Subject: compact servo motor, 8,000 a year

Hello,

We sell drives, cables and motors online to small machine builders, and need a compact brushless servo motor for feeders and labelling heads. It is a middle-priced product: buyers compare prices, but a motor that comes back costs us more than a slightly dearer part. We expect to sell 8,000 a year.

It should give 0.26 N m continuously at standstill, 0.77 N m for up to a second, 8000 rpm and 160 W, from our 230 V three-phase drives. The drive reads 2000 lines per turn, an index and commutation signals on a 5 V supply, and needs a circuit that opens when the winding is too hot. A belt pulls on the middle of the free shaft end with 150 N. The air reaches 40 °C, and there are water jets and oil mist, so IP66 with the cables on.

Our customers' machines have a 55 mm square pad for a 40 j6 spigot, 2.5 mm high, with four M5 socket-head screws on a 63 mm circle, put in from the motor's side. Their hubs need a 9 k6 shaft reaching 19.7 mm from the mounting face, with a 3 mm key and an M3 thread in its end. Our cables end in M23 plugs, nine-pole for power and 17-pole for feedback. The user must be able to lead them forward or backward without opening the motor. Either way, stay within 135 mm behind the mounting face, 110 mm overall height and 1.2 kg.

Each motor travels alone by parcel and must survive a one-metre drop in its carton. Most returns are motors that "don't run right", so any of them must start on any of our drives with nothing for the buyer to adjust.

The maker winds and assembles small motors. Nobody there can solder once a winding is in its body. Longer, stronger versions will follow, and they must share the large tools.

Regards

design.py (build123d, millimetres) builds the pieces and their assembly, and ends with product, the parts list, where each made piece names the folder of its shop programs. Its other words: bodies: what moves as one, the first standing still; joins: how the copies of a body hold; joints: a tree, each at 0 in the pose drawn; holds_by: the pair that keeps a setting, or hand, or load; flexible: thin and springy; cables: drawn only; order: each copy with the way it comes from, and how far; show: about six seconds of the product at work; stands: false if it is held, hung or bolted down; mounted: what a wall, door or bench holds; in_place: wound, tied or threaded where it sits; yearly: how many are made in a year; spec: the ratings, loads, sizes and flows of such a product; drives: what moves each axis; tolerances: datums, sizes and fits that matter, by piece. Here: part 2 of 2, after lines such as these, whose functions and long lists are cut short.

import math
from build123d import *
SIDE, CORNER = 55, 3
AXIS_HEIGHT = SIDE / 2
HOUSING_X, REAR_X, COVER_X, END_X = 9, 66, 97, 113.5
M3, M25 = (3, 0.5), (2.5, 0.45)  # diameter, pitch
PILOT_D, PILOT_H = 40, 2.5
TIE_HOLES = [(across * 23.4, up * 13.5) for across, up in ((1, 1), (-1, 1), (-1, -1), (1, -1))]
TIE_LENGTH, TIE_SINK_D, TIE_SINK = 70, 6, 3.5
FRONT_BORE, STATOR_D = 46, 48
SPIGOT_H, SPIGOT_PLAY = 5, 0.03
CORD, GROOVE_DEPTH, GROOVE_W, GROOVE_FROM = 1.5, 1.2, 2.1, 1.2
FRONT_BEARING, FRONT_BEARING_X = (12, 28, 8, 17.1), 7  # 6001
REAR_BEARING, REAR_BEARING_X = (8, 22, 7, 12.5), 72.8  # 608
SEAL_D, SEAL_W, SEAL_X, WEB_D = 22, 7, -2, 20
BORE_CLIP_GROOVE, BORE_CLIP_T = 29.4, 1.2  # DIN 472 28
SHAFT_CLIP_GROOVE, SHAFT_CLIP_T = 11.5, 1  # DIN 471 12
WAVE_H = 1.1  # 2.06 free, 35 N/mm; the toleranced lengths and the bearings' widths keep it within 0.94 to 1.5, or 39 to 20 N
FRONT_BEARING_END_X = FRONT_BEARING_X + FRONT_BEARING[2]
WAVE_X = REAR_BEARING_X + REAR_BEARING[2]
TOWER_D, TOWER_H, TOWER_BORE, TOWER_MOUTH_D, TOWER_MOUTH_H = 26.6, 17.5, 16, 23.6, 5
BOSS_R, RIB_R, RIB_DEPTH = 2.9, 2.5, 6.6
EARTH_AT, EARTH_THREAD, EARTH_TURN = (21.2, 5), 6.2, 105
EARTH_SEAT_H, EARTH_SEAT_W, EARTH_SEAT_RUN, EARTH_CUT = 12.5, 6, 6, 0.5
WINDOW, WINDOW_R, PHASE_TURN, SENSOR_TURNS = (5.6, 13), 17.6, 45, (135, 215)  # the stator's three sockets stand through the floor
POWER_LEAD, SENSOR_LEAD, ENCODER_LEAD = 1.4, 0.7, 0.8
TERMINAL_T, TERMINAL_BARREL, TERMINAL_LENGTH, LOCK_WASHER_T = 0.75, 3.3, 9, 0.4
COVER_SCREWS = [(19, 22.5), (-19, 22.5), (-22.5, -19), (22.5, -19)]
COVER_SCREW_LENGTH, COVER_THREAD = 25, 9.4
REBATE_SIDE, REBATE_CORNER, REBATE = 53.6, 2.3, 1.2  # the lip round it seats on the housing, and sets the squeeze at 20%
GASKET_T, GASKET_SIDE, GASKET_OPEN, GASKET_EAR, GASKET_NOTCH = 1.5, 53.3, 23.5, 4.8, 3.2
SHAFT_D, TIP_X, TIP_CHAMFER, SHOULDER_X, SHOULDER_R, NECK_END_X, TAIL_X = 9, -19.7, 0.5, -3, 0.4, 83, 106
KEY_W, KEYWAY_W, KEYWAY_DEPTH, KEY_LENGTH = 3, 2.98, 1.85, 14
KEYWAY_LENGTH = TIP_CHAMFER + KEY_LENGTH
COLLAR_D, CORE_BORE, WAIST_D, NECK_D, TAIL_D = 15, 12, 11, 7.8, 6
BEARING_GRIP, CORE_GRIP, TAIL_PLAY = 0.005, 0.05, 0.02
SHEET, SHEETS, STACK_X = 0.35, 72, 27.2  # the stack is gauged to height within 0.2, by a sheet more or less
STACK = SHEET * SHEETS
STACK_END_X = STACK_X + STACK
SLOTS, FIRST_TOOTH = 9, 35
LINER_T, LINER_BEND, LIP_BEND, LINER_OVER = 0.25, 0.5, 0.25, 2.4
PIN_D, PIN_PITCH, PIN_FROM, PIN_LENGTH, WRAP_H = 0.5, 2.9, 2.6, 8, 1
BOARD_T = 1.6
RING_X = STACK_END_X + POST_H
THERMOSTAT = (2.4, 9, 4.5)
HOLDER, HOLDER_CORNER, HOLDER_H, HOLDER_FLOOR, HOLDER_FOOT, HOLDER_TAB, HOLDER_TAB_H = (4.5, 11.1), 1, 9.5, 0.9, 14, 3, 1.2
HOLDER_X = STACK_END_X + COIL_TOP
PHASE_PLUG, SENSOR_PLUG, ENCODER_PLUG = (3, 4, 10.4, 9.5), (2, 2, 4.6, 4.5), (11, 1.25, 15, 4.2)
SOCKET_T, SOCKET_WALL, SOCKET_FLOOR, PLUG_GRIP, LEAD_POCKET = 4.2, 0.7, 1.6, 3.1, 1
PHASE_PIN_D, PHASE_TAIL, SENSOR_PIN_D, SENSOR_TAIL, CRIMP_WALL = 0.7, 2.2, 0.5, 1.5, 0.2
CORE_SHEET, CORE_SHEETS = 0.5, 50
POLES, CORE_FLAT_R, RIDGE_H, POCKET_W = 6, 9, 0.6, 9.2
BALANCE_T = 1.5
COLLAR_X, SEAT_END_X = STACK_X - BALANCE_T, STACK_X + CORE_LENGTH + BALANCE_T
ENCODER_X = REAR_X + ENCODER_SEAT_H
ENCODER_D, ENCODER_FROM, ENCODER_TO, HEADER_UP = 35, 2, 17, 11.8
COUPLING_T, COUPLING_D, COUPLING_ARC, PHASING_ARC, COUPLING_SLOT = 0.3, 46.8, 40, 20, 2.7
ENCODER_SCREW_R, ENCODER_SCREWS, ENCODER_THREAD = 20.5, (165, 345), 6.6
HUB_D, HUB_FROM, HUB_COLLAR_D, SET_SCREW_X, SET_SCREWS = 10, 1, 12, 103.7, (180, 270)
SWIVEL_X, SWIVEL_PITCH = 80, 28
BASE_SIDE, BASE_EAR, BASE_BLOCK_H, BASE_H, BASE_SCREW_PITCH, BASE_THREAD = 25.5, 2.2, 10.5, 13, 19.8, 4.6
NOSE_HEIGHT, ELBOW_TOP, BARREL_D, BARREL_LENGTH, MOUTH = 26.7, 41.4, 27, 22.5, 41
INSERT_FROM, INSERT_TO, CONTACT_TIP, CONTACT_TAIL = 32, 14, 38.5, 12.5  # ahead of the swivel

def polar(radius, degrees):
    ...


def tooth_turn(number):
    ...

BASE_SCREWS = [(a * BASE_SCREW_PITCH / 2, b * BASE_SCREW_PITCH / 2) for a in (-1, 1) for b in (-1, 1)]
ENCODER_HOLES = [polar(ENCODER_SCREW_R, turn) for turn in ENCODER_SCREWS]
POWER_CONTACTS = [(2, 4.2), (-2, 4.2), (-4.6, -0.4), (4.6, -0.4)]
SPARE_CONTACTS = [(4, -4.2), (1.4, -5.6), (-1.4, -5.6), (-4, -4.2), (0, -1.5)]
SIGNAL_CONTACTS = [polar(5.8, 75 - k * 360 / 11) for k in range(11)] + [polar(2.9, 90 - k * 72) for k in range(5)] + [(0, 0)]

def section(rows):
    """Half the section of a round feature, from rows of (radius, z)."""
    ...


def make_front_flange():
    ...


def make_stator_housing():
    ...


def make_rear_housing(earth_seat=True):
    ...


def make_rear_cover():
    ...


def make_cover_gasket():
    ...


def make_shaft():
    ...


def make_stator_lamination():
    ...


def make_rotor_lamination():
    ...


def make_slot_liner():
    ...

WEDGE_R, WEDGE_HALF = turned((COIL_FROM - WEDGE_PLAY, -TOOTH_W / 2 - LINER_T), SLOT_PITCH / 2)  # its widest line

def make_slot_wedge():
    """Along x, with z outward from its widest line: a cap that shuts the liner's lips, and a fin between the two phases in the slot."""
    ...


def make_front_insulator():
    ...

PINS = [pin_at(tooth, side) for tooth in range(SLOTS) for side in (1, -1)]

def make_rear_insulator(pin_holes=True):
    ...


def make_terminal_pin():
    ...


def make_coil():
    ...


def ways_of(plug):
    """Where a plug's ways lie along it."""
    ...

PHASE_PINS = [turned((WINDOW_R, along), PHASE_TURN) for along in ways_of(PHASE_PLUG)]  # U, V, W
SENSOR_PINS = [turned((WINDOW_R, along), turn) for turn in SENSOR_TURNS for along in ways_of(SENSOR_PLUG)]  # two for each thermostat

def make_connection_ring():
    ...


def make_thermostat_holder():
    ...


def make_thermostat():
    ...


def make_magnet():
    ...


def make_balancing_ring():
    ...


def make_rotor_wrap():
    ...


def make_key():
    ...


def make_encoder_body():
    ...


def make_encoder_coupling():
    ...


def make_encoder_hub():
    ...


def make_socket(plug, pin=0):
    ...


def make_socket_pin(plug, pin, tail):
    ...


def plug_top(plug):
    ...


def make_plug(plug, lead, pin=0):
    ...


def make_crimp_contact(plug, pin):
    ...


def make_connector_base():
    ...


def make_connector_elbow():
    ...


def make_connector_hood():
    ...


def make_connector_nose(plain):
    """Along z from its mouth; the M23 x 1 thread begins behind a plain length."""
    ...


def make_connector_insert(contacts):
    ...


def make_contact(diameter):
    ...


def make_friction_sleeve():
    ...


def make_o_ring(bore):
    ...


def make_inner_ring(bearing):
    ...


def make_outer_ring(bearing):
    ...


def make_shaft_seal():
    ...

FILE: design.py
def make_bore_circlip():
    outer, lug, back, gap, hole = BORE_CLIP_GROOVE / 2, 4.8, 2.9, 5.4, 2
    with BuildPart() as clip:
        with BuildSketch():
            Circle(outer)
            with Locations((0, -0.2 * back)):
                Circle(outer - 0.8 * back, mode=Mode.SUBTRACT)
            with Locations((0, lug / 2 - outer)):
                Rectangle(gap + 4 * hole, lug + 1)
            Circle(outer, mode=Mode.INTERSECT)
            Rectangle(gap, 2 * outer, align=(Align.CENTER, Align.MAX), mode=Mode.SUBTRACT)
            with Locations(*[(side * (gap / 2 + hole), lug - outer - 1.2) for side in (-1, 1)]):
                Circle(hole / 2, mode=Mode.SUBTRACT)
        extrude(amount=BORE_CLIP_T)
    return clip.part


def make_shaft_circlip():
    inner, lug, back, gap, hole = SHAFT_CLIP_GROOVE / 2, 3.3, 1.8, 3.3, 1.7
    with BuildPart() as clip:
        with BuildSketch():
            with Locations((0, 0.2 * back)):
                Circle(inner + 0.8 * back)
            Rectangle(gap + 4 * hole, inner + lug, align=(Align.CENTER, Align.MAX))
            Circle(inner + lug, mode=Mode.INTERSECT)
            Circle(inner, mode=Mode.SUBTRACT)
            Rectangle(gap, 2 * (inner + lug), align=(Align.CENTER, Align.MAX), mode=Mode.SUBTRACT)
            with Locations(*[(side * (gap / 2 + hole), -inner - 0.8) for side in (-1, 1)]):
                Circle(hole / 2, mode=Mode.SUBTRACT)
        extrude(amount=SHAFT_CLIP_T)
    return clip.part


def make_wave_washer():
    outside, bore, thickness = 21.6, 17.8, 0.3
    wave = (WAVE_H - thickness) / 2
    rims = [Edge.make_spline([(*polar(d / 2, turn), wave + wave * math.cos(math.radians(3 * turn))) for turn in range(0, 360, 10)], periodic=True)
            for d in (bore, outside)]
    with BuildPart() as washer:
        extrude(Face.make_surface_from_curves(*rims), thickness, dir=(0, 0, 1))
    return washer.part


def make_earth_terminal():
    with BuildPart() as terminal:
        with BuildSketch():
            Circle(2.85)
            Rectangle(4.8, 2.8, align=(Align.MIN, Align.CENTER))
            Circle(1.6, mode=Mode.SUBTRACT)
        extrude(amount=TERMINAL_T)
        with BuildSketch(Plane.YZ.offset(TERMINAL_LENGTH)):
            with Locations((0, TERMINAL_BARREL / 2 + 0.05)):
                Circle(TERMINAL_BARREL / 2)
                Circle(TERMINAL_BARREL / 2 - TERMINAL_T, mode=Mode.SUBTRACT)
        extrude(amount=-4.8)
    return terminal.part


def make_lock_washer():
    with BuildPart() as washer:  # DIN 6798 A 3.2, pressed flat
        with BuildSketch():
            Circle(3)
            Circle(1.6, mode=Mode.SUBTRACT)
            with PolarLocations(3, 9):
                Rectangle(1.4, 0.3, mode=Mode.SUBTRACT)
        extrude(amount=LOCK_WASHER_T)
    return washer.part


def shank(diameter, length):
    return [(0, -length), (0.38 * diameter, -length), (diameter / 2, 0.12 * diameter - length), (diameter / 2, 0)]


def make_cap_screw(diameter, length):
    head, key = {2.5: (4.5, 2), 3: (5.5, 2.5)}[diameter]
    with BuildPart() as screw:
        revolve(section([*shank(diameter, length), (head / 2, 0), (head / 2, diameter, 0.3), (0, diameter)]), Axis.Z)
        with BuildSketch(Plane.XY.offset(diameter)):
            RegularPolygon(key / 2, 6, major_radius=False)
        extrude(amount=-0.55 * diameter, mode=Mode.SUBTRACT)
    return screw.part


def make_pan_screw(length):
    head, height = 5.6, 2.4
    with BuildPart() as screw:
        revolve(section([*shank(M3[0], length), (head / 2, 0), (head / 2, height, 1.2), (0, height)]), Axis.Z)
        with BuildSketch(Plane.XY.offset(height)):
            Rectangle(3, 0.7)
            Rectangle(0.7, 3)
        extrude(amount=-1.4, mode=Mode.SUBTRACT)
    return screw.part


def make_set_screw():
    with BuildPart() as screw:
        revolve(section([*shank(M3[0], 3), (0, 0)]), Axis.Z)
        with BuildSketch():
            RegularPolygon(0.75, 6, major_radius=False)
        extrude(amount=-1.2, mode=Mode.SUBTRACT)
    return screw.part


def on_axis(x, turn=0, at=(0, 0)):
    """The place of a piece whose z lies along the shaft, x behind the mounting face."""
    return Location(Plane.YZ.offset(x).shift_origin((x, 0, AXIS_HEIGHT))) * Location((*at, 0), (0, 0, turn))


def in_window(x, turn):
    """The place of a piece that is in line with a window of the rear housing's floor."""
    return on_axis(x, turn, polar(WINDOW_R, turn))


def on_swivel(side, z=0, at=(0, 0)):
    """The place of a connector's piece; the power connector is on side 1, the feedback connector on side -1."""
    return Location((SWIVEL_X + at[0], side * SWIVEL_PITCH / 2 + at[1], SIDE + z))


def in_nose(side, ahead, at=(0, 0)):
    """The place of a piece whose z runs into a connector's nose."""
    return on_axis(SWIVEL_X - ahead, at=(side * SWIVEL_PITCH / 2 + at[0], SIDE / 2 + NOSE_HEIGHT + at[1]))


POWER, FEEDBACK = 1, -1
OVER = Rotation(180, 0, 0)
PHASE_SOCKET_X, SENSOR_SOCKET_X, HEADER_X = RING_X + BOARD_T, HOLDER_X + HOLDER_H, ENCODER_X + ENCODER_TO - ENCODER_PLUG[3]

if __name__ == "__main__":
    stator_lamination, rotor_lamination, balancing_ring = make_stator_lamination(), make_rotor_lamination(), make_balancing_ring()
    slot_liner, slot_wedge, coil = make_slot_liner(), make_slot_wedge(), make_coil()
    magnet, pin, set_screw = make_magnet(), make_terminal_pin(), make_set_screw()
    base, elbow, hood, sleeve = make_connector_base(), make_connector_elbow(), make_connector_hood(), make_friction_sleeve()
    thick_contact, thin_contact, face_seal, neck_seal = make_contact(2), make_contact(1), make_o_ring(21), make_o_ring(18)
    tie_screw, cover_screw = make_cap_screw(3, TIE_LENGTH), make_pan_screw(COVER_SCREW_LENGTH)
    small_screw = make_cap_screw(2.5, 6)
    phase_pin, phase_crimp = make_socket_pin(PHASE_PLUG, PHASE_PIN_D, PHASE_TAIL), make_crimp_contact(PHASE_PLUG, PHASE_PIN_D)
    sensor_pin, sensor_crimp = make_socket_pin(SENSOR_PLUG, SENSOR_PIN_D, SENSOR_TAIL), make_crimp_contact(SENSOR_PLUG, SENSOR_PIN_D)
    sensor_socket, sensor_plug = make_socket(SENSOR_PLUG, SENSOR_PIN_D), make_plug(SENSOR_PLUG, SENSOR_LEAD, SENSOR_PIN_D)
    thermostat_holder, thermostat = make_thermostat_holder(), make_thermostat()
    stack_middle, groove_middle = STACK_X + STACK / 2, GROOVE_FROM + GROOVE_W / 2
    assembly = Compound(children=[
        on_axis(0) * make_front_flange(),  # Front flange-1
        on_axis(HOUSING_X) * make_stator_housing(),  # Stator housing-1
        on_axis(REAR_X) * make_rear_housing(),  # Rear housing-1
        on_axis(COVER_X + (REBATE - GASKET_T) / 2) * make_cover_gasket(),  # Cover gasket-1
        on_axis(COVER_X) * make_rear_cover(),  # Rear cover-1
        *[on_axis(TIE_SINK, at=hole) * OVER * tie_screw for hole in TIE_HOLES],  # Tie screw, thread lock
        *[on_axis(END_X, at=hole) * cover_screw for hole in COVER_SCREWS],  # Cover screw, thread lock
        on_axis(HOUSING_X + groove_middle) * make_o_ring(FRONT_BORE - 2 * CORD),  # Front O-ring-1
        on_axis(REAR_X - groove_middle) * make_o_ring(STATOR_D - 2 * CORD),  # Rear O-ring-1
        *[on_axis(STACK_X + k * SHEET) * stator_lamination for k in range(SHEETS)],  # Stator lamination
        *[on_axis(STACK_X - LINER_OVER, tooth_turn(k + 0.5)) * slot_liner for k in range(SLOTS)],  # Slot liner
        *[on_axis(stack_middle, tooth_turn(k + 0.5)) * Location((WEDGE_R, 0, 0), (0, 90, 0)) * slot_wedge for k in range(SLOTS)],  # Slot wedge
        on_axis(STACK_X, 2 * FIRST_TOOTH) * OVER * make_front_insulator(),  # Front insulator-1
        on_axis(STACK_END_X) * make_rear_insulator(),  # Rear insulator-1
        *[on_axis(stack_middle, tooth_turn(k)) * coil for k in range(SLOTS)],  # Stator coil
        *[on_axis(STACK_END_X + PIN_FROM, at=at) * pin for at in PINS],  # Terminal pin
        on_axis(RING_X) * make_connection_ring(),  # Connection ring-1
        in_window(PHASE_SOCKET_X, PHASE_TURN) * make_socket(PHASE_PLUG, PHASE_PIN_D),  # Phase socket-1
        *[on_axis(PHASE_SOCKET_X, at=at) * phase_pin for at in PHASE_PINS],  # Phase socket pin
        in_window(PHASE_SOCKET_X, PHASE_TURN) * make_plug(PHASE_PLUG, POWER_LEAD, PHASE_PIN_D),  # Phase plug-1
        *[on_axis(PHASE_SOCKET_X, at=at) * phase_crimp for at in PHASE_PINS],  # Phase plug contact
        *[in_window(HOLDER_X, turn) * thermostat_holder for turn in SENSOR_TURNS],  # Thermostat holder
        *[in_window(HOLDER_X + HOLDER_FLOOR, turn) * thermostat for turn in SENSOR_TURNS],  # Thermostat
        *[in_window(SENSOR_SOCKET_X, turn) * sensor_socket for turn in SENSOR_TURNS],  # Thermostat socket
        *[on_axis(SENSOR_SOCKET_X, at=at) * sensor_pin for at in SENSOR_PINS],  # Thermostat socket pin
        *[in_window(SENSOR_SOCKET_X, turn) * sensor_plug for turn in SENSOR_TURNS],  # Thermostat plug
        *[on_axis(SENSOR_SOCKET_X, at=at) * sensor_crimp for at in SENSOR_PINS],  # Thermostat plug contact
        on_axis(0) * make_shaft(),  # Shaft-1
        on_axis(TIP_X + KEYWAY_LENGTH - KEY_LENGTH / 2, at=(SHAFT_D / 2 - KEYWAY_DEPTH, 0)) * make_key(),  # Key-1
        *[on_axis(STACK_X + k * CORE_SHEET) * rotor_lamination for k in range(CORE_SHEETS)],  # Rotor lamination
        *[on_axis(STACK_X, k * 360 / POLES) * magnet for k in range(POLES)],  # Rotor magnet
        *[on_axis(x) * balancing_ring for x in (COLLAR_X, SEAT_END_X - BALANCE_T)],  # Balancing ring
        on_axis(STACK_X) * make_rotor_wrap(),  # Rotor wrap-1
        on_axis(FRONT_BEARING_X) * make_outer_ring(FRONT_BEARING),  # Front bearing outer ring-1
        on_axis(FRONT_BEARING_X) * make_inner_ring(FRONT_BEARING),  # Front bearing inner ring-1
        on_axis(FRONT_BEARING_END_X) * make_bore_circlip(),  # Bore circlip-1
        on_axis(FRONT_BEARING_X - SHAFT_CLIP_T) * make_shaft_circlip(),  # Shaft circlip-1
        on_axis(SEAL_X + SEAL_W) * OVER * make_shaft_seal(),  # Shaft seal-1
        on_axis(REAR_BEARING_X) * make_outer_ring(REAR_BEARING),  # Rear bearing outer ring-1
        on_axis(REAR_BEARING_X) * make_inner_ring(REAR_BEARING),  # Rear bearing inner ring-1
        on_axis(WAVE_X) * make_wave_washer(),  # Wave washer-1
        on_axis(REAR_X + EARTH_SEAT_H, EARTH_TURN, EARTH_AT) * make_earth_terminal(),  # Earth terminal-1
        on_axis(REAR_X + EARTH_SEAT_H + TERMINAL_T, at=EARTH_AT) * make_lock_washer(),  # Earth lock washer-1
        on_axis(REAR_X + EARTH_SEAT_H + TERMINAL_T + LOCK_WASHER_T, at=EARTH_AT) * make_cap_screw(3, 6),  # Earth screw-1
        on_axis(ENCODER_X) * make_encoder_body(),  # Encoder body-1
        on_axis(ENCODER_X) * make_encoder_coupling(),  # Encoder coupling-1
        on_axis(ENCODER_X) * make_encoder_hub(),  # Encoder hub-1
        *[on_axis(SET_SCREW_X, turn) * Location(((TAIL_D - TAIL_PLAY) / 2 + 3, 0, 0), (0, 90, 0)) * set_screw for turn in SET_SCREWS],  # Hub set screw, thread lock
        on_axis(HEADER_X, 90, (0, HEADER_UP)) * make_socket(ENCODER_PLUG),  # Encoder header-1
        on_axis(HEADER_X, 90, (0, HEADER_UP)) * make_plug(ENCODER_PLUG, ENCODER_LEAD),  # Encoder plug-1
        *[on_axis(ENCODER_X + COUPLING_T, at=hole) * small_screw for hole in ENCODER_HOLES],  # Encoder screw, thread lock
        on_swivel(POWER) * base,  # Power connector base-1
        on_swivel(POWER) * elbow,  # Power connector elbow-1
        on_swivel(POWER) * hood,  # Power connector hood-1
        on_swivel(POWER, 3) * sleeve,  # Power connector friction sleeve-1
        on_swivel(POWER, GROOVE_DEPTH / 2) * face_seal,  # Power connector face seal-1
        on_swivel(POWER, 9.45) * neck_seal,  # Power connector neck seal-1
        in_nose(POWER, MOUTH) * make_connector_nose(5.5),  # Power connector nose-1
        in_nose(POWER, INSERT_FROM) * make_connector_insert([(POWER_CONTACTS, 2.7), (SPARE_CONTACTS, 1.7)]),  # Power connector insert-1
        *[in_nose(POWER, CONTACT_TIP, at) * thick_contact for at in POWER_CONTACTS],  # Power contact
        *[in_nose(POWER, CONTACT_TIP, at) * thin_contact for at in SPARE_CONTACTS],  # Spare contact
        on_swivel(FEEDBACK) * base,  # Feedback connector base-1
        on_swivel(FEEDBACK) * elbow,  # Feedback connector elbow-1
        on_swivel(FEEDBACK) * hood,  # Feedback connector hood-1
        on_swivel(FEEDBACK, 3) * sleeve,  # Feedback connector friction sleeve-1
        on_swivel(FEEDBACK, GROOVE_DEPTH / 2) * face_seal,  # Feedback connector face seal-1
        on_swivel(FEEDBACK, 9.45) * neck_seal,  # Feedback connector neck seal-1
        in_nose(FEEDBACK, MOUTH) * make_connector_nose(1),  # Feedback connector nose-1
        in_nose(FEEDBACK, INSERT_FROM) * make_connector_insert([(SIGNAL_CONTACTS, 1.7)]),  # Feedback connector insert-1
        *[in_nose(FEEDBACK, CONTACT_TIP, at) * thin_contact for at in SIGNAL_CONTACTS],  # Signal contact
        *[on_swivel(side, BASE_EAR, at) * small_screw for side in (POWER, FEEDBACK) for at in BASE_SCREWS],  # Connector screw, thread lock
    ])


def copies(name, count):
    return [f"{name}-{k + 1}" for k in range(count)]


def spot(x, at=(0, 0)):
    """A point x behind the mounting face and (across, up) from the shaft's axis."""
    return [x, at[0], AXIS_HEIGHT + at[1]]


ALONG, AHEAD, UP = [1, 0, 0], [-1, 0, 0], [0, 0, 1]


def to_contact(side, contact):
    """A lead's way up through a connector's swivel to the tail of its contact."""
    body, middle = ("power elbow" if side == POWER else "feedback elbow"), side * SWIVEL_PITCH / 2
    riser = [SWIVEL_X + 0.6 * contact[1], middle + 0.6 * contact[0]]
    return [["frame", [*riser, SIDE - 1], UP], [body, [*riser, SIDE + NOSE_HEIGHT + contact[1] - 9], UP],
            [body, [SWIVEL_X - CONTACT_TAIL, middle + contact[0], SIDE + NOSE_HEIGHT + contact[1]], AHEAD]]


def phase_lead(pin, contact):
    return [["frame", spot(PHASE_SOCKET_X + plug_top(PHASE_PLUG) - LEAD_POCKET, pin), ALONG], *to_contact(POWER, contact)]


def earth_lead(contact):
    way = polar(1, EARTH_TURN)
    mouth = (EARTH_AT[0] + TERMINAL_LENGTH * way[0], EARTH_AT[1] + TERMINAL_LENGTH * way[1])
    return [["frame", spot(REAR_X + EARTH_SEAT_H + TERMINAL_BARREL / 2, mouth), [0, *way]], *to_contact(POWER, contact)]


def thermostat_tail(pin):
    """One of the thermostat's own leads, inside its holder."""
    return [["frame", spot(x, pin), ALONG] for x in (HOLDER_X + HOLDER_FLOOR + THERMOSTAT[2], SENSOR_SOCKET_X - SENSOR_TAIL)]


def past_tower(x, way):
    """A lead's way between the bearing tower and an encoder screw's boss, up (1) or down (-1)."""
    turn, radius = ENCODER_SCREWS[0], (TOWER_D / 2 + ENCODER_SCREW_R - BOSS_R) / 2
    return ["frame", spot(x, polar(radius, turn)), [0, *polar(way, turn - 90)]]


def thermostat_lead(pin, contact, *between):
    return [["frame", spot(SENSOR_SOCKET_X + plug_top(SENSOR_PLUG) - LEAD_POCKET, pin), ALONG], *between, *to_contact(FEEDBACK, contact)]


def thermostat_link(start, end):
    """The lead from plug to plug that puts the thermostats in series."""
    x = SENSOR_SOCKET_X + plug_top(SENSOR_PLUG) - LEAD_POCKET
    return [["frame", spot(x, start), ALONG], past_tower(REAR_X + 12, -1), ["frame", spot(x, end), AHEAD]]


def encoder_lead(along, contact):
    plug, lane = (along, HEADER_UP), (-10.8 + 0.45 * contact[0], 20.2 + 0.35 * contact[1])
    start, across = HEADER_X + plug_top(ENCODER_PLUG), [0, lane[0] - plug[0], lane[1] - plug[1]]
    return [["frame", spot(start - LEAD_POCKET, plug), ALONG], ["frame", spot(start + 5, ((plug[0] + lane[0]) / 2, (plug[1] + lane[1]) / 2)), across],
            ["frame", spot(start - 0.5, lane), AHEAD], ["frame", spot(SWIVEL_X + 5 + 0.4 * contact[1], lane), AHEAD], *to_contact(FEEDBACK, contact)]


def connector(name, bought):
    """The parts of one receptacle, as it is bought."""
    return {f"{name} connector base": {"bought": bought, "material": "zinc", "finish": "black paint", "grams": 16},
            f"{name} connector elbow": {"bought": bought, "material": "zinc", "finish": "black paint", "grams": 30},
            f"{name} connector hood": {"bought": bought, "material": "zinc", "finish": "black paint", "grams": 28},
            f"{name} connector nose": {"bought": bought, "material": "zinc", "finish": "nickel", "grams": 19},
            f"{name} connector insert": {"bought": bought, "material": "PBT-GF30 V0", "finish": "dark grey plastic", "grams": 5},
            f"{name} connector friction sleeve": {"bought": bought, "material": "spring steel", "finish": "steel", "grams": 0.6, "flexible": True},
            f"{name} connector face seal": {"bought": bought, "material": "rubber FKM", "finish": "black rubber", "grams": 0.2},
            f"{name} connector neck seal": {"bought": bought, "material": "rubber FKM", "finish": "black rubber", "grams": 0.2}}


def plug_half(name, metal, bought, colour, grams, metal_grams):
    """A socket or a plug with its pins or contacts, as it is bought."""
    return {name: {"bought": bought, "material": "PPS-GF40", "finish": f"{colour} plastic", "grams": grams},
            f"{name} {metal}": {"bought": bought, "material": "phosphor bronze", "finish": "tin", "grams": metal_grams}}


def thread(size, start, end):
    return {"male": False, "d": size[0], "pitch": size[1], "from": start, "to": end}


POWER_RECEPTACLE = "M23 rotatable right-angle power receptacle, 9 pins, 630 V 20 A, IP67"
FEEDBACK_RECEPTACLE = "M23 rotatable right-angle signal receptacle, 17 pins, 125 V 3.6 A, IP67"
ENCODER = "hollow-shaft encoder 35 x 22, bore 6, 2000 lines, index, 6-pole commutation, RS-422, 5 V 0.15 A, 120 C, 12000 rpm"
STATOR_SHEETS, ROTOR_SHEETS = copies("Stator lamination", SHEETS), copies("Rotor lamination", CORE_SHEETS)
LINERS, COILS, MAGNETS = copies("Slot liner", SLOTS), copies("Stator coil", SLOTS), copies("Rotor magnet", POLES)
WEDGES, TERMINAL_PINS, BALANCING_RINGS = copies("Slot wedge", SLOTS), copies("Terminal pin", len(PINS)), copies("Balancing ring", 2)
HUB_SCREWS = copies("Hub set screw, thread lock", len(SET_SCREWS))
SENSED_COILS = [COILS[2:4], COILS[4:6]]  # under each thermostat; together they take in all three phases
PHASE_SOCKET = ["Phase socket-1", *copies("Phase socket pin", len(PHASE_PINS))]
SENSOR_SOCKETS = [[f"Thermostat socket-{k + 1}", *copies("Thermostat socket pin", len(SENSOR_PINS))[2 * k:2 * k + 2]]
                  for k in range(len(SENSOR_TURNS))]
POWER_HOOD = ["Power connector hood-1", "Power connector nose-1", "Power connector insert-1",
              *copies("Power contact", len(POWER_CONTACTS)), *copies("Spare contact", len(SPARE_CONTACTS))]
FEEDBACK_HOOD = ["Feedback connector hood-1", "Feedback connector nose-1", "Feedback connector insert-1", *copies("Signal contact", len(SIGNAL_CONTACTS))]
POWER_ELBOW, FEEDBACK_ELBOW = ([f"{name} connector {part}-1" for part in ("elbow", "neck seal")] for name in ("Power", "Feedback"))
POWER_BASE, FEEDBACK_BASE = ([f"{name} connector {part}-1" for part in ("base", "friction sleeve", "face seal")] for name in ("Power", "Feedback"))
# The header's ways, each with its signal, the number of its feedback contact and its lead's colour.
ENCODER_WAYS = [("+5V", 9, "red"), ("GND", 10, "black"), ("A+", 1, "brown"), ("A-", 2, "white"), ("B+", 3, "green"), ("B-", 4, "yellow"),
                ("Z+", 5, "blue"), ("Z-", 6, "grey"), ("S1", 15, "orange"), ("S2", 16, "violet"), ("S3", 17, "pink")]

product = {
    "name": "Brushless servo motor, 55 mm flange, 0.26 N m, with encoder",
    "yearly": 8000,
    "pieces": {
        "Front flange": {"folder": "front_flange", "material": "aluminium A380", "finish": "black paint"},
        "Stator housing": {"folder": "stator_housing", "material": "aluminium 6063-T6", "finish": "black paint"},
        "Rear housing": {"folder": "rear_housing", "material": "aluminium A380", "finish": "black paint"},
        "Rear cover": {"folder": "rear_cover", "material": "aluminium A380", "finish": "black paint"},
        "Cover gasket": {"folder": "cover_gasket", "material": "rubber NBR", "finish": "black rubber"},
        "Shaft": {"folder": "shaft", "material": "alloy steel 42CrMo4", "finish": "bright steel"},
        "Stator lamination": {"folder": "stator_lamination", "material": "electrical steel M270-35A", "finish": "steel"},
        "Rotor lamination": {"folder": "rotor_lamination", "material": "electrical steel M400-50A", "finish": "steel"},
        "Balancing ring": {"folder": "balancing_ring", "material": "brass C260", "finish": "brass"},
        "Slot liner": {"folder": "slot_liner", "material": "PET", "finish": "white plastic"},
        "Slot wedge": {"folder": "slot_wedge", "material": "PPS-GF40", "finish": "#d8cfb4 plastic"},
        "Front insulator": {"folder": "front_insulator", "material": "PPS-GF40", "finish": "#d8cfb4 plastic"},
        "Rear insulator": {"folder": "rear_insulator", "material": "PPS-GF40", "finish": "#d8cfb4 plastic"},
        "Thermostat holder": {"folder": "thermostat_holder", "material": "PPS-GF40", "finish": "#d8cfb4 plastic"},
        "Connection ring": {"folder": "connection_ring", "material": "FR4", "finish": "green"},
        "Terminal pin": {"bought": "bobbin terminal pin 0.5 x 8, tinned bronze, knurled foot", "material": "phosphor bronze", "finish": "tin", "grams": 0.014},
        "Stator coil": {"bought": "enamelled copper wire 0.28 mm, class H, 120 turns, 2.75 ohm", "material": "copper", "finish": "copper", "grams": 5.6},
        "Rotor magnet": {"bought": "neodymium loaf magnet N42SH 25 x 8.7 x 2.7", "material": "neodymium", "finish": "nickel", "grams": 4},
        "Rotor wrap": {"bought": "aramid roving with epoxy resin", "material": "aramid fibre", "finish": "#c9a227 plastic", "grams": 0.8},
        "Thermostat": {"bought": "miniature bimetal thermostat 150 C, opens when hot, 1 A", "material": "PPS-GF40", "finish": "white plastic", "grams": 0.5},
        "Key": {"bought": "parallel key DIN6885 A 3 x 3 x 14, steel C45", "material": "steel C45", "finish": "bright steel", "grams": 1},
        # Both bearings lie behind the shaft seal. They have non-contact seals, and are filled for life with polyurea ester grease for -40 to 160 C
        "Front bearing outer ring": {"bought": "BEARING 6001 2RZ C3", "material": "steel", "finish": "steel"},
        "Front bearing inner ring": {"bought": "BEARING 6001 2RZ C3", "material": "steel", "finish": "steel"},
        "Rear bearing outer ring": {"bought": "BEARING 608 2RZ C3", "material": "steel", "finish": "steel"},
        "Rear bearing inner ring": {"bought": "BEARING 608 2RZ C3", "material": "steel", "finish": "steel"},
        "Bore circlip": {"bought": "bore circlip DIN 472 28 x 1.2, groove 29.4 x 1.3", "material": "spring steel", "finish": "blackened spring steel", "grams": 1.8},
        "Shaft circlip": {"bought": "shaft circlip DIN 471 12 x 1, groove 11.5 x 1.1", "material": "spring steel", "finish": "blackened spring steel", "grams": 0.5},
        "Wave washer": {"bought": "wave spring washer for bearing 608, 21.6 x 17.8 x 0.3, 30 N", "material": "spring steel", "finish": "bright steel",
                        "grams": 0.3, "flexible": True},
        # The greased seal, of FKM for the shaft's speed, is a wearing part: it comes out from the front, and is renewed every 3 to 12 months.
        "Shaft seal": {"bought": "rotary shaft seal 12 x 22 x 7, type AS, fkm", "material": "rubber FKM", "finish": "black rubber", "grams": 4.1},
        "Front O-ring": {"bought": "ORING 43x1.5"},
        "Rear O-ring": {"bought": "ORING 45x1.5"},
        "Encoder body": {"bought": ENCODER, "material": "aluminium 6061-T6", "finish": "black plastic", "grams": 28},
        "Encoder coupling": {"bought": ENCODER, "material": "stainless spring steel 301", "finish": "bright steel", "grams": 1.8, "flexible": True},
        "Encoder hub": {"bought": ENCODER, "material": "stainless steel 303", "finish": "bright steel", "grams": 9, "threads": [
            thread(M3, *([*polar(d / 2, turn), SET_SCREW_X - ENCODER_X] for d in (HUB_COLLAR_D, TAIL_D - 0.5))) for turn in SET_SCREWS]},
        "Encoder header": {"bought": ENCODER, "material": "PPS-GF40", "finish": "white plastic", "grams": 0.4},
        "Encoder plug": {"bought": "keyed crimp plug, 11 ways of 1.25 mm, 50 V 1 A, 125 C", "material": "PPS-GF40", "finish": "white plastic", "grams": 0.3},
        **plug_half("Phase socket", "pin", "keyed board header, 3 ways of 4 mm, 400 V 5 A, 150 C", "black", 0.4, 0.037),
        **plug_half("Phase plug", "contact", "keyed crimp plug, 3 ways of 4 mm, 400 V 5 A, 150 C", "black", 0.4, 0.055),
        **plug_half("Thermostat socket", "pin", "keyed header, 2 ways of 2 mm, 125 V 1 A, 150 C", "white", 0.13, 0.009),
        **plug_half("Thermostat plug", "contact", "keyed crimp plug, 2 ways of 2 mm, 125 V 1 A, 150 C", "white", 0.1, 0.021),
        "Earth terminal": {"bought": "bare crimp ring terminal M3, 0.5-1.5 mm2", "material": "copper, tinned", "finish": "tin", "grams": 0.4},
        "Tie screw, thread lock": {"bought": "ISO4762 M3x70", "finish": "blackened steel"},
        "Cover screw, thread lock": {"bought": "ISO7045 M3x25", "finish": "blackened steel"},
        "Earth screw": {"bought": "ISO4762 M3x6", "finish": "zinc steel"},
        "Earth lock washer": {"bought": "serrated lock washer DIN 6798 A, 3.2 x 6 x 0.4", "material": "spring steel", "finish": "zinc steel", "grams": 0.05},
        "Encoder screw, thread lock": {"bought": "ISO4762 M2.5x6", "finish": "blackened steel"},
        "Connector screw, thread lock": {"bought": "ISO4762 M2.5x6", "finish": "blackened steel"},
        "Hub set screw, thread lock": {"bought": "ISO4026 M3x3"},
        **connector("Power", POWER_RECEPTACLE),
        "Power contact": {"bought": POWER_RECEPTACLE, "material": "brass C360", "finish": "gold", "grams": 1.1},
        "Spare contact": {"bought": POWER_RECEPTACLE, "material": "brass C360", "finish": "gold", "grams": 0.4},
        **connector("Feedback", FEEDBACK_RECEPTACLE),
        "Signal contact": {"bought": FEEDBACK_RECEPTACLE, "material": "brass C360", "finish": "gold", "grams": 0.4},
    },
    "bodies": {
        "frame": ["Stator housing-1"],
        "rotor": ["Shaft-1", "Key-1", *ROTOR_SHEETS, *MAGNETS, *BALANCING_RINGS, "Rotor wrap-1", "Front bearing inner ring-1",
                  "Rear bearing inner ring-1", "Shaft circlip-1", "Encoder hub-1", *HUB_SCREWS],
        "power elbow": POWER_ELBOW + POWER_HOOD,
        "feedback elbow": FEEDBACK_ELBOW + FEEDBACK_HOOD,
    },
    "joins": [
        *[[sheet, following, "glue"] for pack in (STATOR_SHEETS, ROTOR_SHEETS) for sheet, following in zip(pack, pack[1:])],  # baked bonding varnish
        *[[sheet, "Stator housing-1", "press"] for sheet in STATOR_SHEETS],  # shrink fit
        *[[liner, coil, "glue"] for liner, coil in zip(LINERS, COILS)],  # impregnating varnish
        *[[wedge, liner, "glue"] for wedge, liner in zip(WEDGES, LINERS)],
        *[[coil, end, "glue"] for coil in COILS for end in ("Front insulator-1", "Rear insulator-1")],
        *[["Rear insulator-1", pin, "overmould"] for pin in TERMINAL_PINS],
        *[[pin, other, "solder"] for k, pin in enumerate(TERMINAL_PINS) for other in (COILS[k // 2], "Connection ring-1")],
        *[[pin, "Connection ring-1", "solder"] for pin in PHASE_SOCKET[1:]],
        *[[piece, f"Thermostat holder-{k + 1}", "glue"] for k, coils in enumerate(SENSED_COILS)
          for piece in (f"Thermostat-{k + 1}", f"Thermostat socket-{k + 1}", *coils)],  # class H epoxy that conducts heat
        *[[sheet, "Shaft-1", "press"] for sheet in ROTOR_SHEETS + BALANCING_RINGS],
        *[[magnet, ring, "glue"] for magnet in MAGNETS for ring in BALANCING_RINGS],
        *[[magnet, "Rotor wrap-1", "glue"] for magnet in MAGNETS],
        ["Key-1", "Shaft-1", "press"],
        ["Front bearing inner ring-1", "Shaft-1", "press"],
        ["Rear bearing inner ring-1", "Shaft-1", "press"],
        ["Shaft seal-1", "Front flange-1", "press"],
        ["Bore circlip-1", "Front flange-1", "snap"],
        ["Shaft circlip-1", "Shaft-1", "snap"],
        ["Encoder plug-1", "Encoder header-1", "press"],
        ["Phase plug-1", "Phase socket-1", "press"],
        ["Thermostat plug-1", "Thermostat socket-1", "press"],
        ["Thermostat plug-2", "Thermostat socket-2", "press"],
    ],
    "joints": [
        {"name": "shaft", "type": "hinge", "on": "frame", "moves": "rotor", "at": spot(0), "axis": ALONG},
        {"name": "power swivel", "type": "hinge", "on": "frame", "moves": "power elbow", "at": [SWIVEL_X, SWIVEL_PITCH / 2, SIDE], "axis": [0, 0, -1],
         "range": [0, 180], "holds_by": ["Power connector friction sleeve-1", "Power connector elbow-1"]},
        {"name": "feedback swivel", "type": "hinge", "on": "frame", "moves": "feedback elbow", "at": [SWIVEL_X, -SWIVEL_PITCH / 2, SIDE], "axis": UP,
         "range": [0, 180], "holds_by": ["Feedback connector friction sleeve-1", "Feedback connector elbow-1"]},
    ],
    "drives": [{"joint": "shaft", "by": ["Stator coil-1", "Rotor magnet-1"], "rated": 0.26, "peak": 0.77, "speed": 48000, "brake": False}],

    # Rails, both from the external drive, which also holds the fuses, the current limit and the stop circuit:
    #   motor, three phases, 230 V class, 1.05 A crest at stall and 3.4 A at peak: power contacts A, B, C, leads of 0.35 mm2, phase plug, connection ring, coils;
    #   encoder, 5 V, 0.15 A: feedback contacts 9 and 10, encoder plug.
    # Earth: power contact D, lead of 0.5 mm2, earth terminal on its milled, bare seat; flange, housings and cover meet on bare metal.
    # Thermostats: two in series, linked from plug to plug, then feedback contacts 13 and 14 to the drive's thermal input.
    # They have no copper on the connection ring.
    # All leads have PTFE jackets for 600 V, and the phase leads keep to the power connector's side of the bearing tower.
    # Encoder signals: A, B, index in RS-422 pairs on contacts 1 to 6, commutation on 15 to 17. This length has no brake: F and G stay free.
    # Sense of rotation, IEC 60034-8: with the shaft turning clockwise as seen from its tip, the phases follow U, V, W, the encoder's S1, S2, S3, and A leads B.
    "cables": [
        *[{"d": POWER_LEAD, "finish": f"{colour} plastic", "through": phase_lead(pin, contact)}
          for colour, pin, contact in zip(("brown", "black", "blue"), PHASE_PINS, POWER_CONTACTS)],
        {"d": POWER_LEAD, "finish": "green plastic", "through": earth_lead(POWER_CONTACTS[-1])},
        *[{"d": SENSOR_LEAD, "finish": "white plastic", "through": thermostat_tail(pin)} for pin in SENSOR_PINS],
        *[{"d": SENSOR_LEAD, "finish": "white plastic", "through": through} for through in (
            thermostat_lead(SENSOR_PINS[0], SIGNAL_CONTACTS[14 - 1]),
            thermostat_link(SENSOR_PINS[1], SENSOR_PINS[2]),
            thermostat_lead(SENSOR_PINS[3], SIGNAL_CONTACTS[13 - 1], past_tower(REAR_X + 15, 1)))],
        *[{"d": ENCODER_LEAD, "finish": f"{colour} plastic", "through": encoder_lead(along, SIGNAL_CONTACTS[number - 1])}
          for along, (signal, number, colour) in zip(ways_of(ENCODER_PLUG), ENCODER_WAYS)],
    ],
    "order": [
        {"put": ["Stator housing-1"]},
        {"group": "pinned insulator", "steps": [{"put": ["Rear insulator-1"]}, {"put": TERMINAL_PINS, "from": ALONG, "travel": 6}]},
        *[{"group": f"heat sensor {k + 1}", "steps": [
            {"put": [f"Thermostat holder-{k + 1}"]},
            {"put": [f"Thermostat-{k + 1}"], "from": ALONG, "travel": 12},
            {"put": socket, "from": ALONG, "travel": 5},
        ]} for k, socket in enumerate(SENSOR_SOCKETS)],
        {"group": "ring", "steps": [{"put": ["Connection ring-1"]}, {"put": PHASE_SOCKET, "from": ALONG, "travel": 5}]},
        {"group": "stator", "steps": [
            {"put": STATOR_SHEETS[:1]},
            *[{"put": [sheet], "from": ALONG, "travel": 5} for sheet in STATOR_SHEETS[1:]],
            {"put": LINERS, "from": ALONG, "travel": 32},
            {"put": ["Front insulator-1"], "from": AHEAD, "travel": 10},
            {"put": ["@pinned insulator"], "from": ALONG, "travel": 10},
            {"put": COILS, "in_place": "wound"},
            {"put": WEDGES, "from": AHEAD, "travel": 40},
            *[{"put": [f"@heat sensor {k + 1}"], "from": ALONG, "travel": 10} for k in range(len(SENSOR_TURNS))],
            {"put": ["@ring"], "from": ALONG, "travel": 16},
        ]},
        {"put": ["@stator"], "from": ALONG, "travel": 50},
        # The rotor's sheets are stacked in a nest of their own outline, baked, and pressed on as one pack.
        {"group": "rotor pack", "steps": [{"put": ROTOR_SHEETS[:1]}, *[{"put": [sheet], "from": ALONG, "travel": 5} for sheet in ROTOR_SHEETS[1:]]]},
        {"group": "rotor", "steps": [
            {"put": ["Shaft-1"]},
            {"put": BALANCING_RINGS[:1], "from": ALONG, "travel": 85},
            {"put": ["@rotor pack"], "from": ALONG, "travel": 85},
            *[{"put": [magnet], "from": [0, *polar(1, k * 360 / POLES)], "travel": 10} for k, magnet in enumerate(MAGNETS)],
            {"put": BALANCING_RINGS[1:], "from": ALONG, "travel": 58},
            {"put": ["Rotor wrap-1"], "in_place": "wound"},
            {"put": ["Rear bearing inner ring-1", "Rear bearing outer ring-1"], "from": ALONG, "travel": 36},
        ]},
        {"group": "front end", "steps": [
            {"put": ["Front flange-1"]},
            {"put": ["Front bearing inner ring-1", "Front bearing outer ring-1"], "from": ALONG, "travel": 15},
            {"put": ["Bore circlip-1"], "from": ALONG, "travel": 8},
            {"put": ["Front O-ring-1"], "from": ALONG, "travel": 12},
            {"put": ["@rotor"], "from": ALONG, "travel": 42},
            {"put": ["Shaft circlip-1"], "from": AHEAD, "travel": 30},
            {"put": ["Shaft seal-1"], "from": AHEAD, "travel": 28},
        ]},
        {"put": ["@front end"], "from": AHEAD, "travel": 105},
        {"group": "rear end", "steps": [
            {"put": ["Rear housing-1"]},
            {"put": ["Rear O-ring-1"], "from": AHEAD, "travel": 8},
            {"put": ["Wave washer-1"], "from": AHEAD, "travel": 24},
        ]},
        {"put": ["@rear end"], "from": ALONG, "travel": 50},
        {"put": copies("Tie screw, thread lock", 4), "from": AHEAD, "travel": 80},
        # The receptacles are screwed down with their hoods off.
        {"put": POWER_BASE + POWER_ELBOW, "from": UP, "travel": 45},
        {"put": FEEDBACK_BASE + FEEDBACK_ELBOW, "from": UP, "travel": 45},
        {"put": copies("Connector screw, thread lock", 2 * len(BASE_SCREWS)), "from": UP, "travel": 50},
        # Each hood is wired on the bench; its plugs go down through the open elbow, and it slides shut.
        {"put": POWER_HOOD, "from": AHEAD, "travel": 40},
        {"put": FEEDBACK_HOOD, "from": AHEAD, "travel": 40},
        {"put": ["Phase plug-1", *copies("Phase plug contact", len(PHASE_PINS))], "from": ALONG, "travel": 36},
        {"put": copies("Thermostat plug", len(SENSOR_TURNS)) + copies("Thermostat plug contact", len(SENSOR_PINS)), "from": ALONG, "travel": 30},
        {"put": ["Earth terminal-1"], "from": ALONG, "travel": 25},
        {"put": ["Earth lock washer-1"], "from": ALONG, "travel": 25},
        {"put": ["Earth screw-1"], "from": ALONG, "travel": 30},
        {"put": ["Encoder body-1", "Encoder coupling-1", "Encoder header-1", "Encoder hub-1"], "from": ALONG, "travel": 26},
        {"put": copies("Encoder screw, thread lock", len(ENCODER_HOLES)), "from": ALONG, "travel": 25},
        {"put": ["Encoder plug-1"], "from": ALONG, "travel": 8},
        # Phasing, with the motor wired and the encoder powered: 1 A from U to V holds the rotor, the hub is turned on the shaft until S1 rises
        # at the index, and is locked. The shaft is then driven, and the body trimmed in its slots until S1 agrees with the phase voltage.
        *[{"put": [screw], "from": [0, *polar(1, turn)], "travel": 28} for screw, turn in zip(HUB_SCREWS, SET_SCREWS)],
        {"put": ["Cover gasket-1"], "from": ALONG, "travel": 10},
        {"put": ["Rear cover-1"], "from": ALONG, "travel": 15},
        {"put": copies("Cover screw, thread lock", 4), "from": ALONG, "travel": 30},
        {"put": ["Key-1"], "from": [0, 1, 0], "travel": 8},
    ],
    "show": [
        {"move": {"power swivel": 180}, "seconds": 0.9},
        {"move": {"feedback swivel": 180}, "seconds": 0.9},
        {"move": {"shaft": 1170}, "seconds": 1.8},
        {"move": {"shaft": 990}, "seconds": 0.6},
        {"move": {"shaft": 0}, "seconds": 1.2},
        {"move": {"power swivel": 0, "feedback swivel": 0}, "seconds": 1},
    ],
    "spec": {"grams": 1000, "size": [135.6, SIDE, SIDE + ELBOW_TOP], "volts": 230, "watts": 160, "ip": 66, "rpm": 8000,
             "mates": [["Front flange-1", "PCD 63"], ["Shaft-1", "M3"]],
             "loads": [{"joint": "shaft", "newton_metres": 0.77}, {"on": "Shaft-1", "newtons": 150, "way": [0, 0, -1], "at": spot(TIP_X / 2)}]},
    "tolerances": {
        "Front flange": {"general": "ISO 2768-mK", "datums": [[PILOT_D / 2 + 4, 0, 0], [PILOT_D / 2, 0, -1]], "features": [
            {"at": [PILOT_D / 2, 0, -1], "size": [-0.005, 0.011], "ra": 1.6},  # j6
            {"at": [0, 0, FRONT_BEARING_X + 4], "size": "H7", "position": 0.04, "ra": 0.8},
            {"at": [0, 0, SEAL_X + 3], "size": "H8", "position": 0.04, "ra": 1.6},
            {"at": [(FRONT_BORE - SPIGOT_PLAY) / 2, 0, HOUSING_X + GROOVE_FROM / 2], "size": "h7", "position": 0.04},
            {"at": [SIDE / 2 - 2, 0, HOUSING_X], "place": 0.025},
            {"at": [FRONT_BEARING[1] / 2 - 1, 0, FRONT_BEARING_X], "place": 0.025}]},
        "Stator housing": {"general": "ISO 2768-mK", "datums": [[SIDE / 2 - 2, 0, 0], [FRONT_BORE / 2, 0, SPIGOT_H]], "features": [
            {"at": [FRONT_BORE / 2, 0, SPIGOT_H], "size": "H7", "ra": 1.6},
            {"at": [STATOR_D / 2, 0, STACK_END_X - HOUSING_X], "size": "JS7", "position": 0.02, "ra": 1.6},
            {"at": [SIDE / 2 - 2, 0, REAR_X - HOUSING_X], "place": 0.04}]},
        "Rear housing": {"general": "ISO 2768-mK", "datums": [[SIDE / 2 - 2, 0, 0], [(STATOR_D - SPIGOT_PLAY) / 2, 0, -GROOVE_FROM / 2]], "features": [
            {"at": [(STATOR_D - SPIGOT_PLAY) / 2, 0, -GROOVE_FROM / 2], "size": "h7"},
            {"at": [0, 0, REAR_BEARING_X - REAR_X + 3], "size": "H7", "position": 0.02, "ra": 0.8},
            {"at": [REAR_BEARING[1] / 2 - 1, 0, WAVE_X + WAVE_H - REAR_X], "place": 0.03}]},
        "Shaft": {"general": "ISO 2768-fH", "datums": [[COLLAR_D / 2 - 1, 0, FRONT_BEARING_END_X], [FRONT_BEARING[0] / 2, 0, FRONT_BEARING_X + 3]], "features": [
            {"at": [-SHAFT_D / 2, 0, TIP_X / 2], "size": [0, 0.01], "position": 0.02, "ra": 0.8},  # k6
            {"at": [FRONT_BEARING[0] / 2, 0, FRONT_BEARING_X + 3], "size": "js5", "ra": 0.4},
            {"at": [REAR_BEARING[0] / 2, 0, REAR_BEARING_X + 4], "size": "js5", "position": 0.01, "ra": 0.4},
            {"at": [(TAIL_D - TAIL_PLAY) / 2, 0, SET_SCREW_X], "size": "js6", "position": 0.01},
            {"at": [REAR_BEARING[0] / 2 + 0.6, 0, REAR_BEARING_X], "place": 0.04}]},
    },
    "stands": False,
    "mounted": ["Front flange-1"],
}
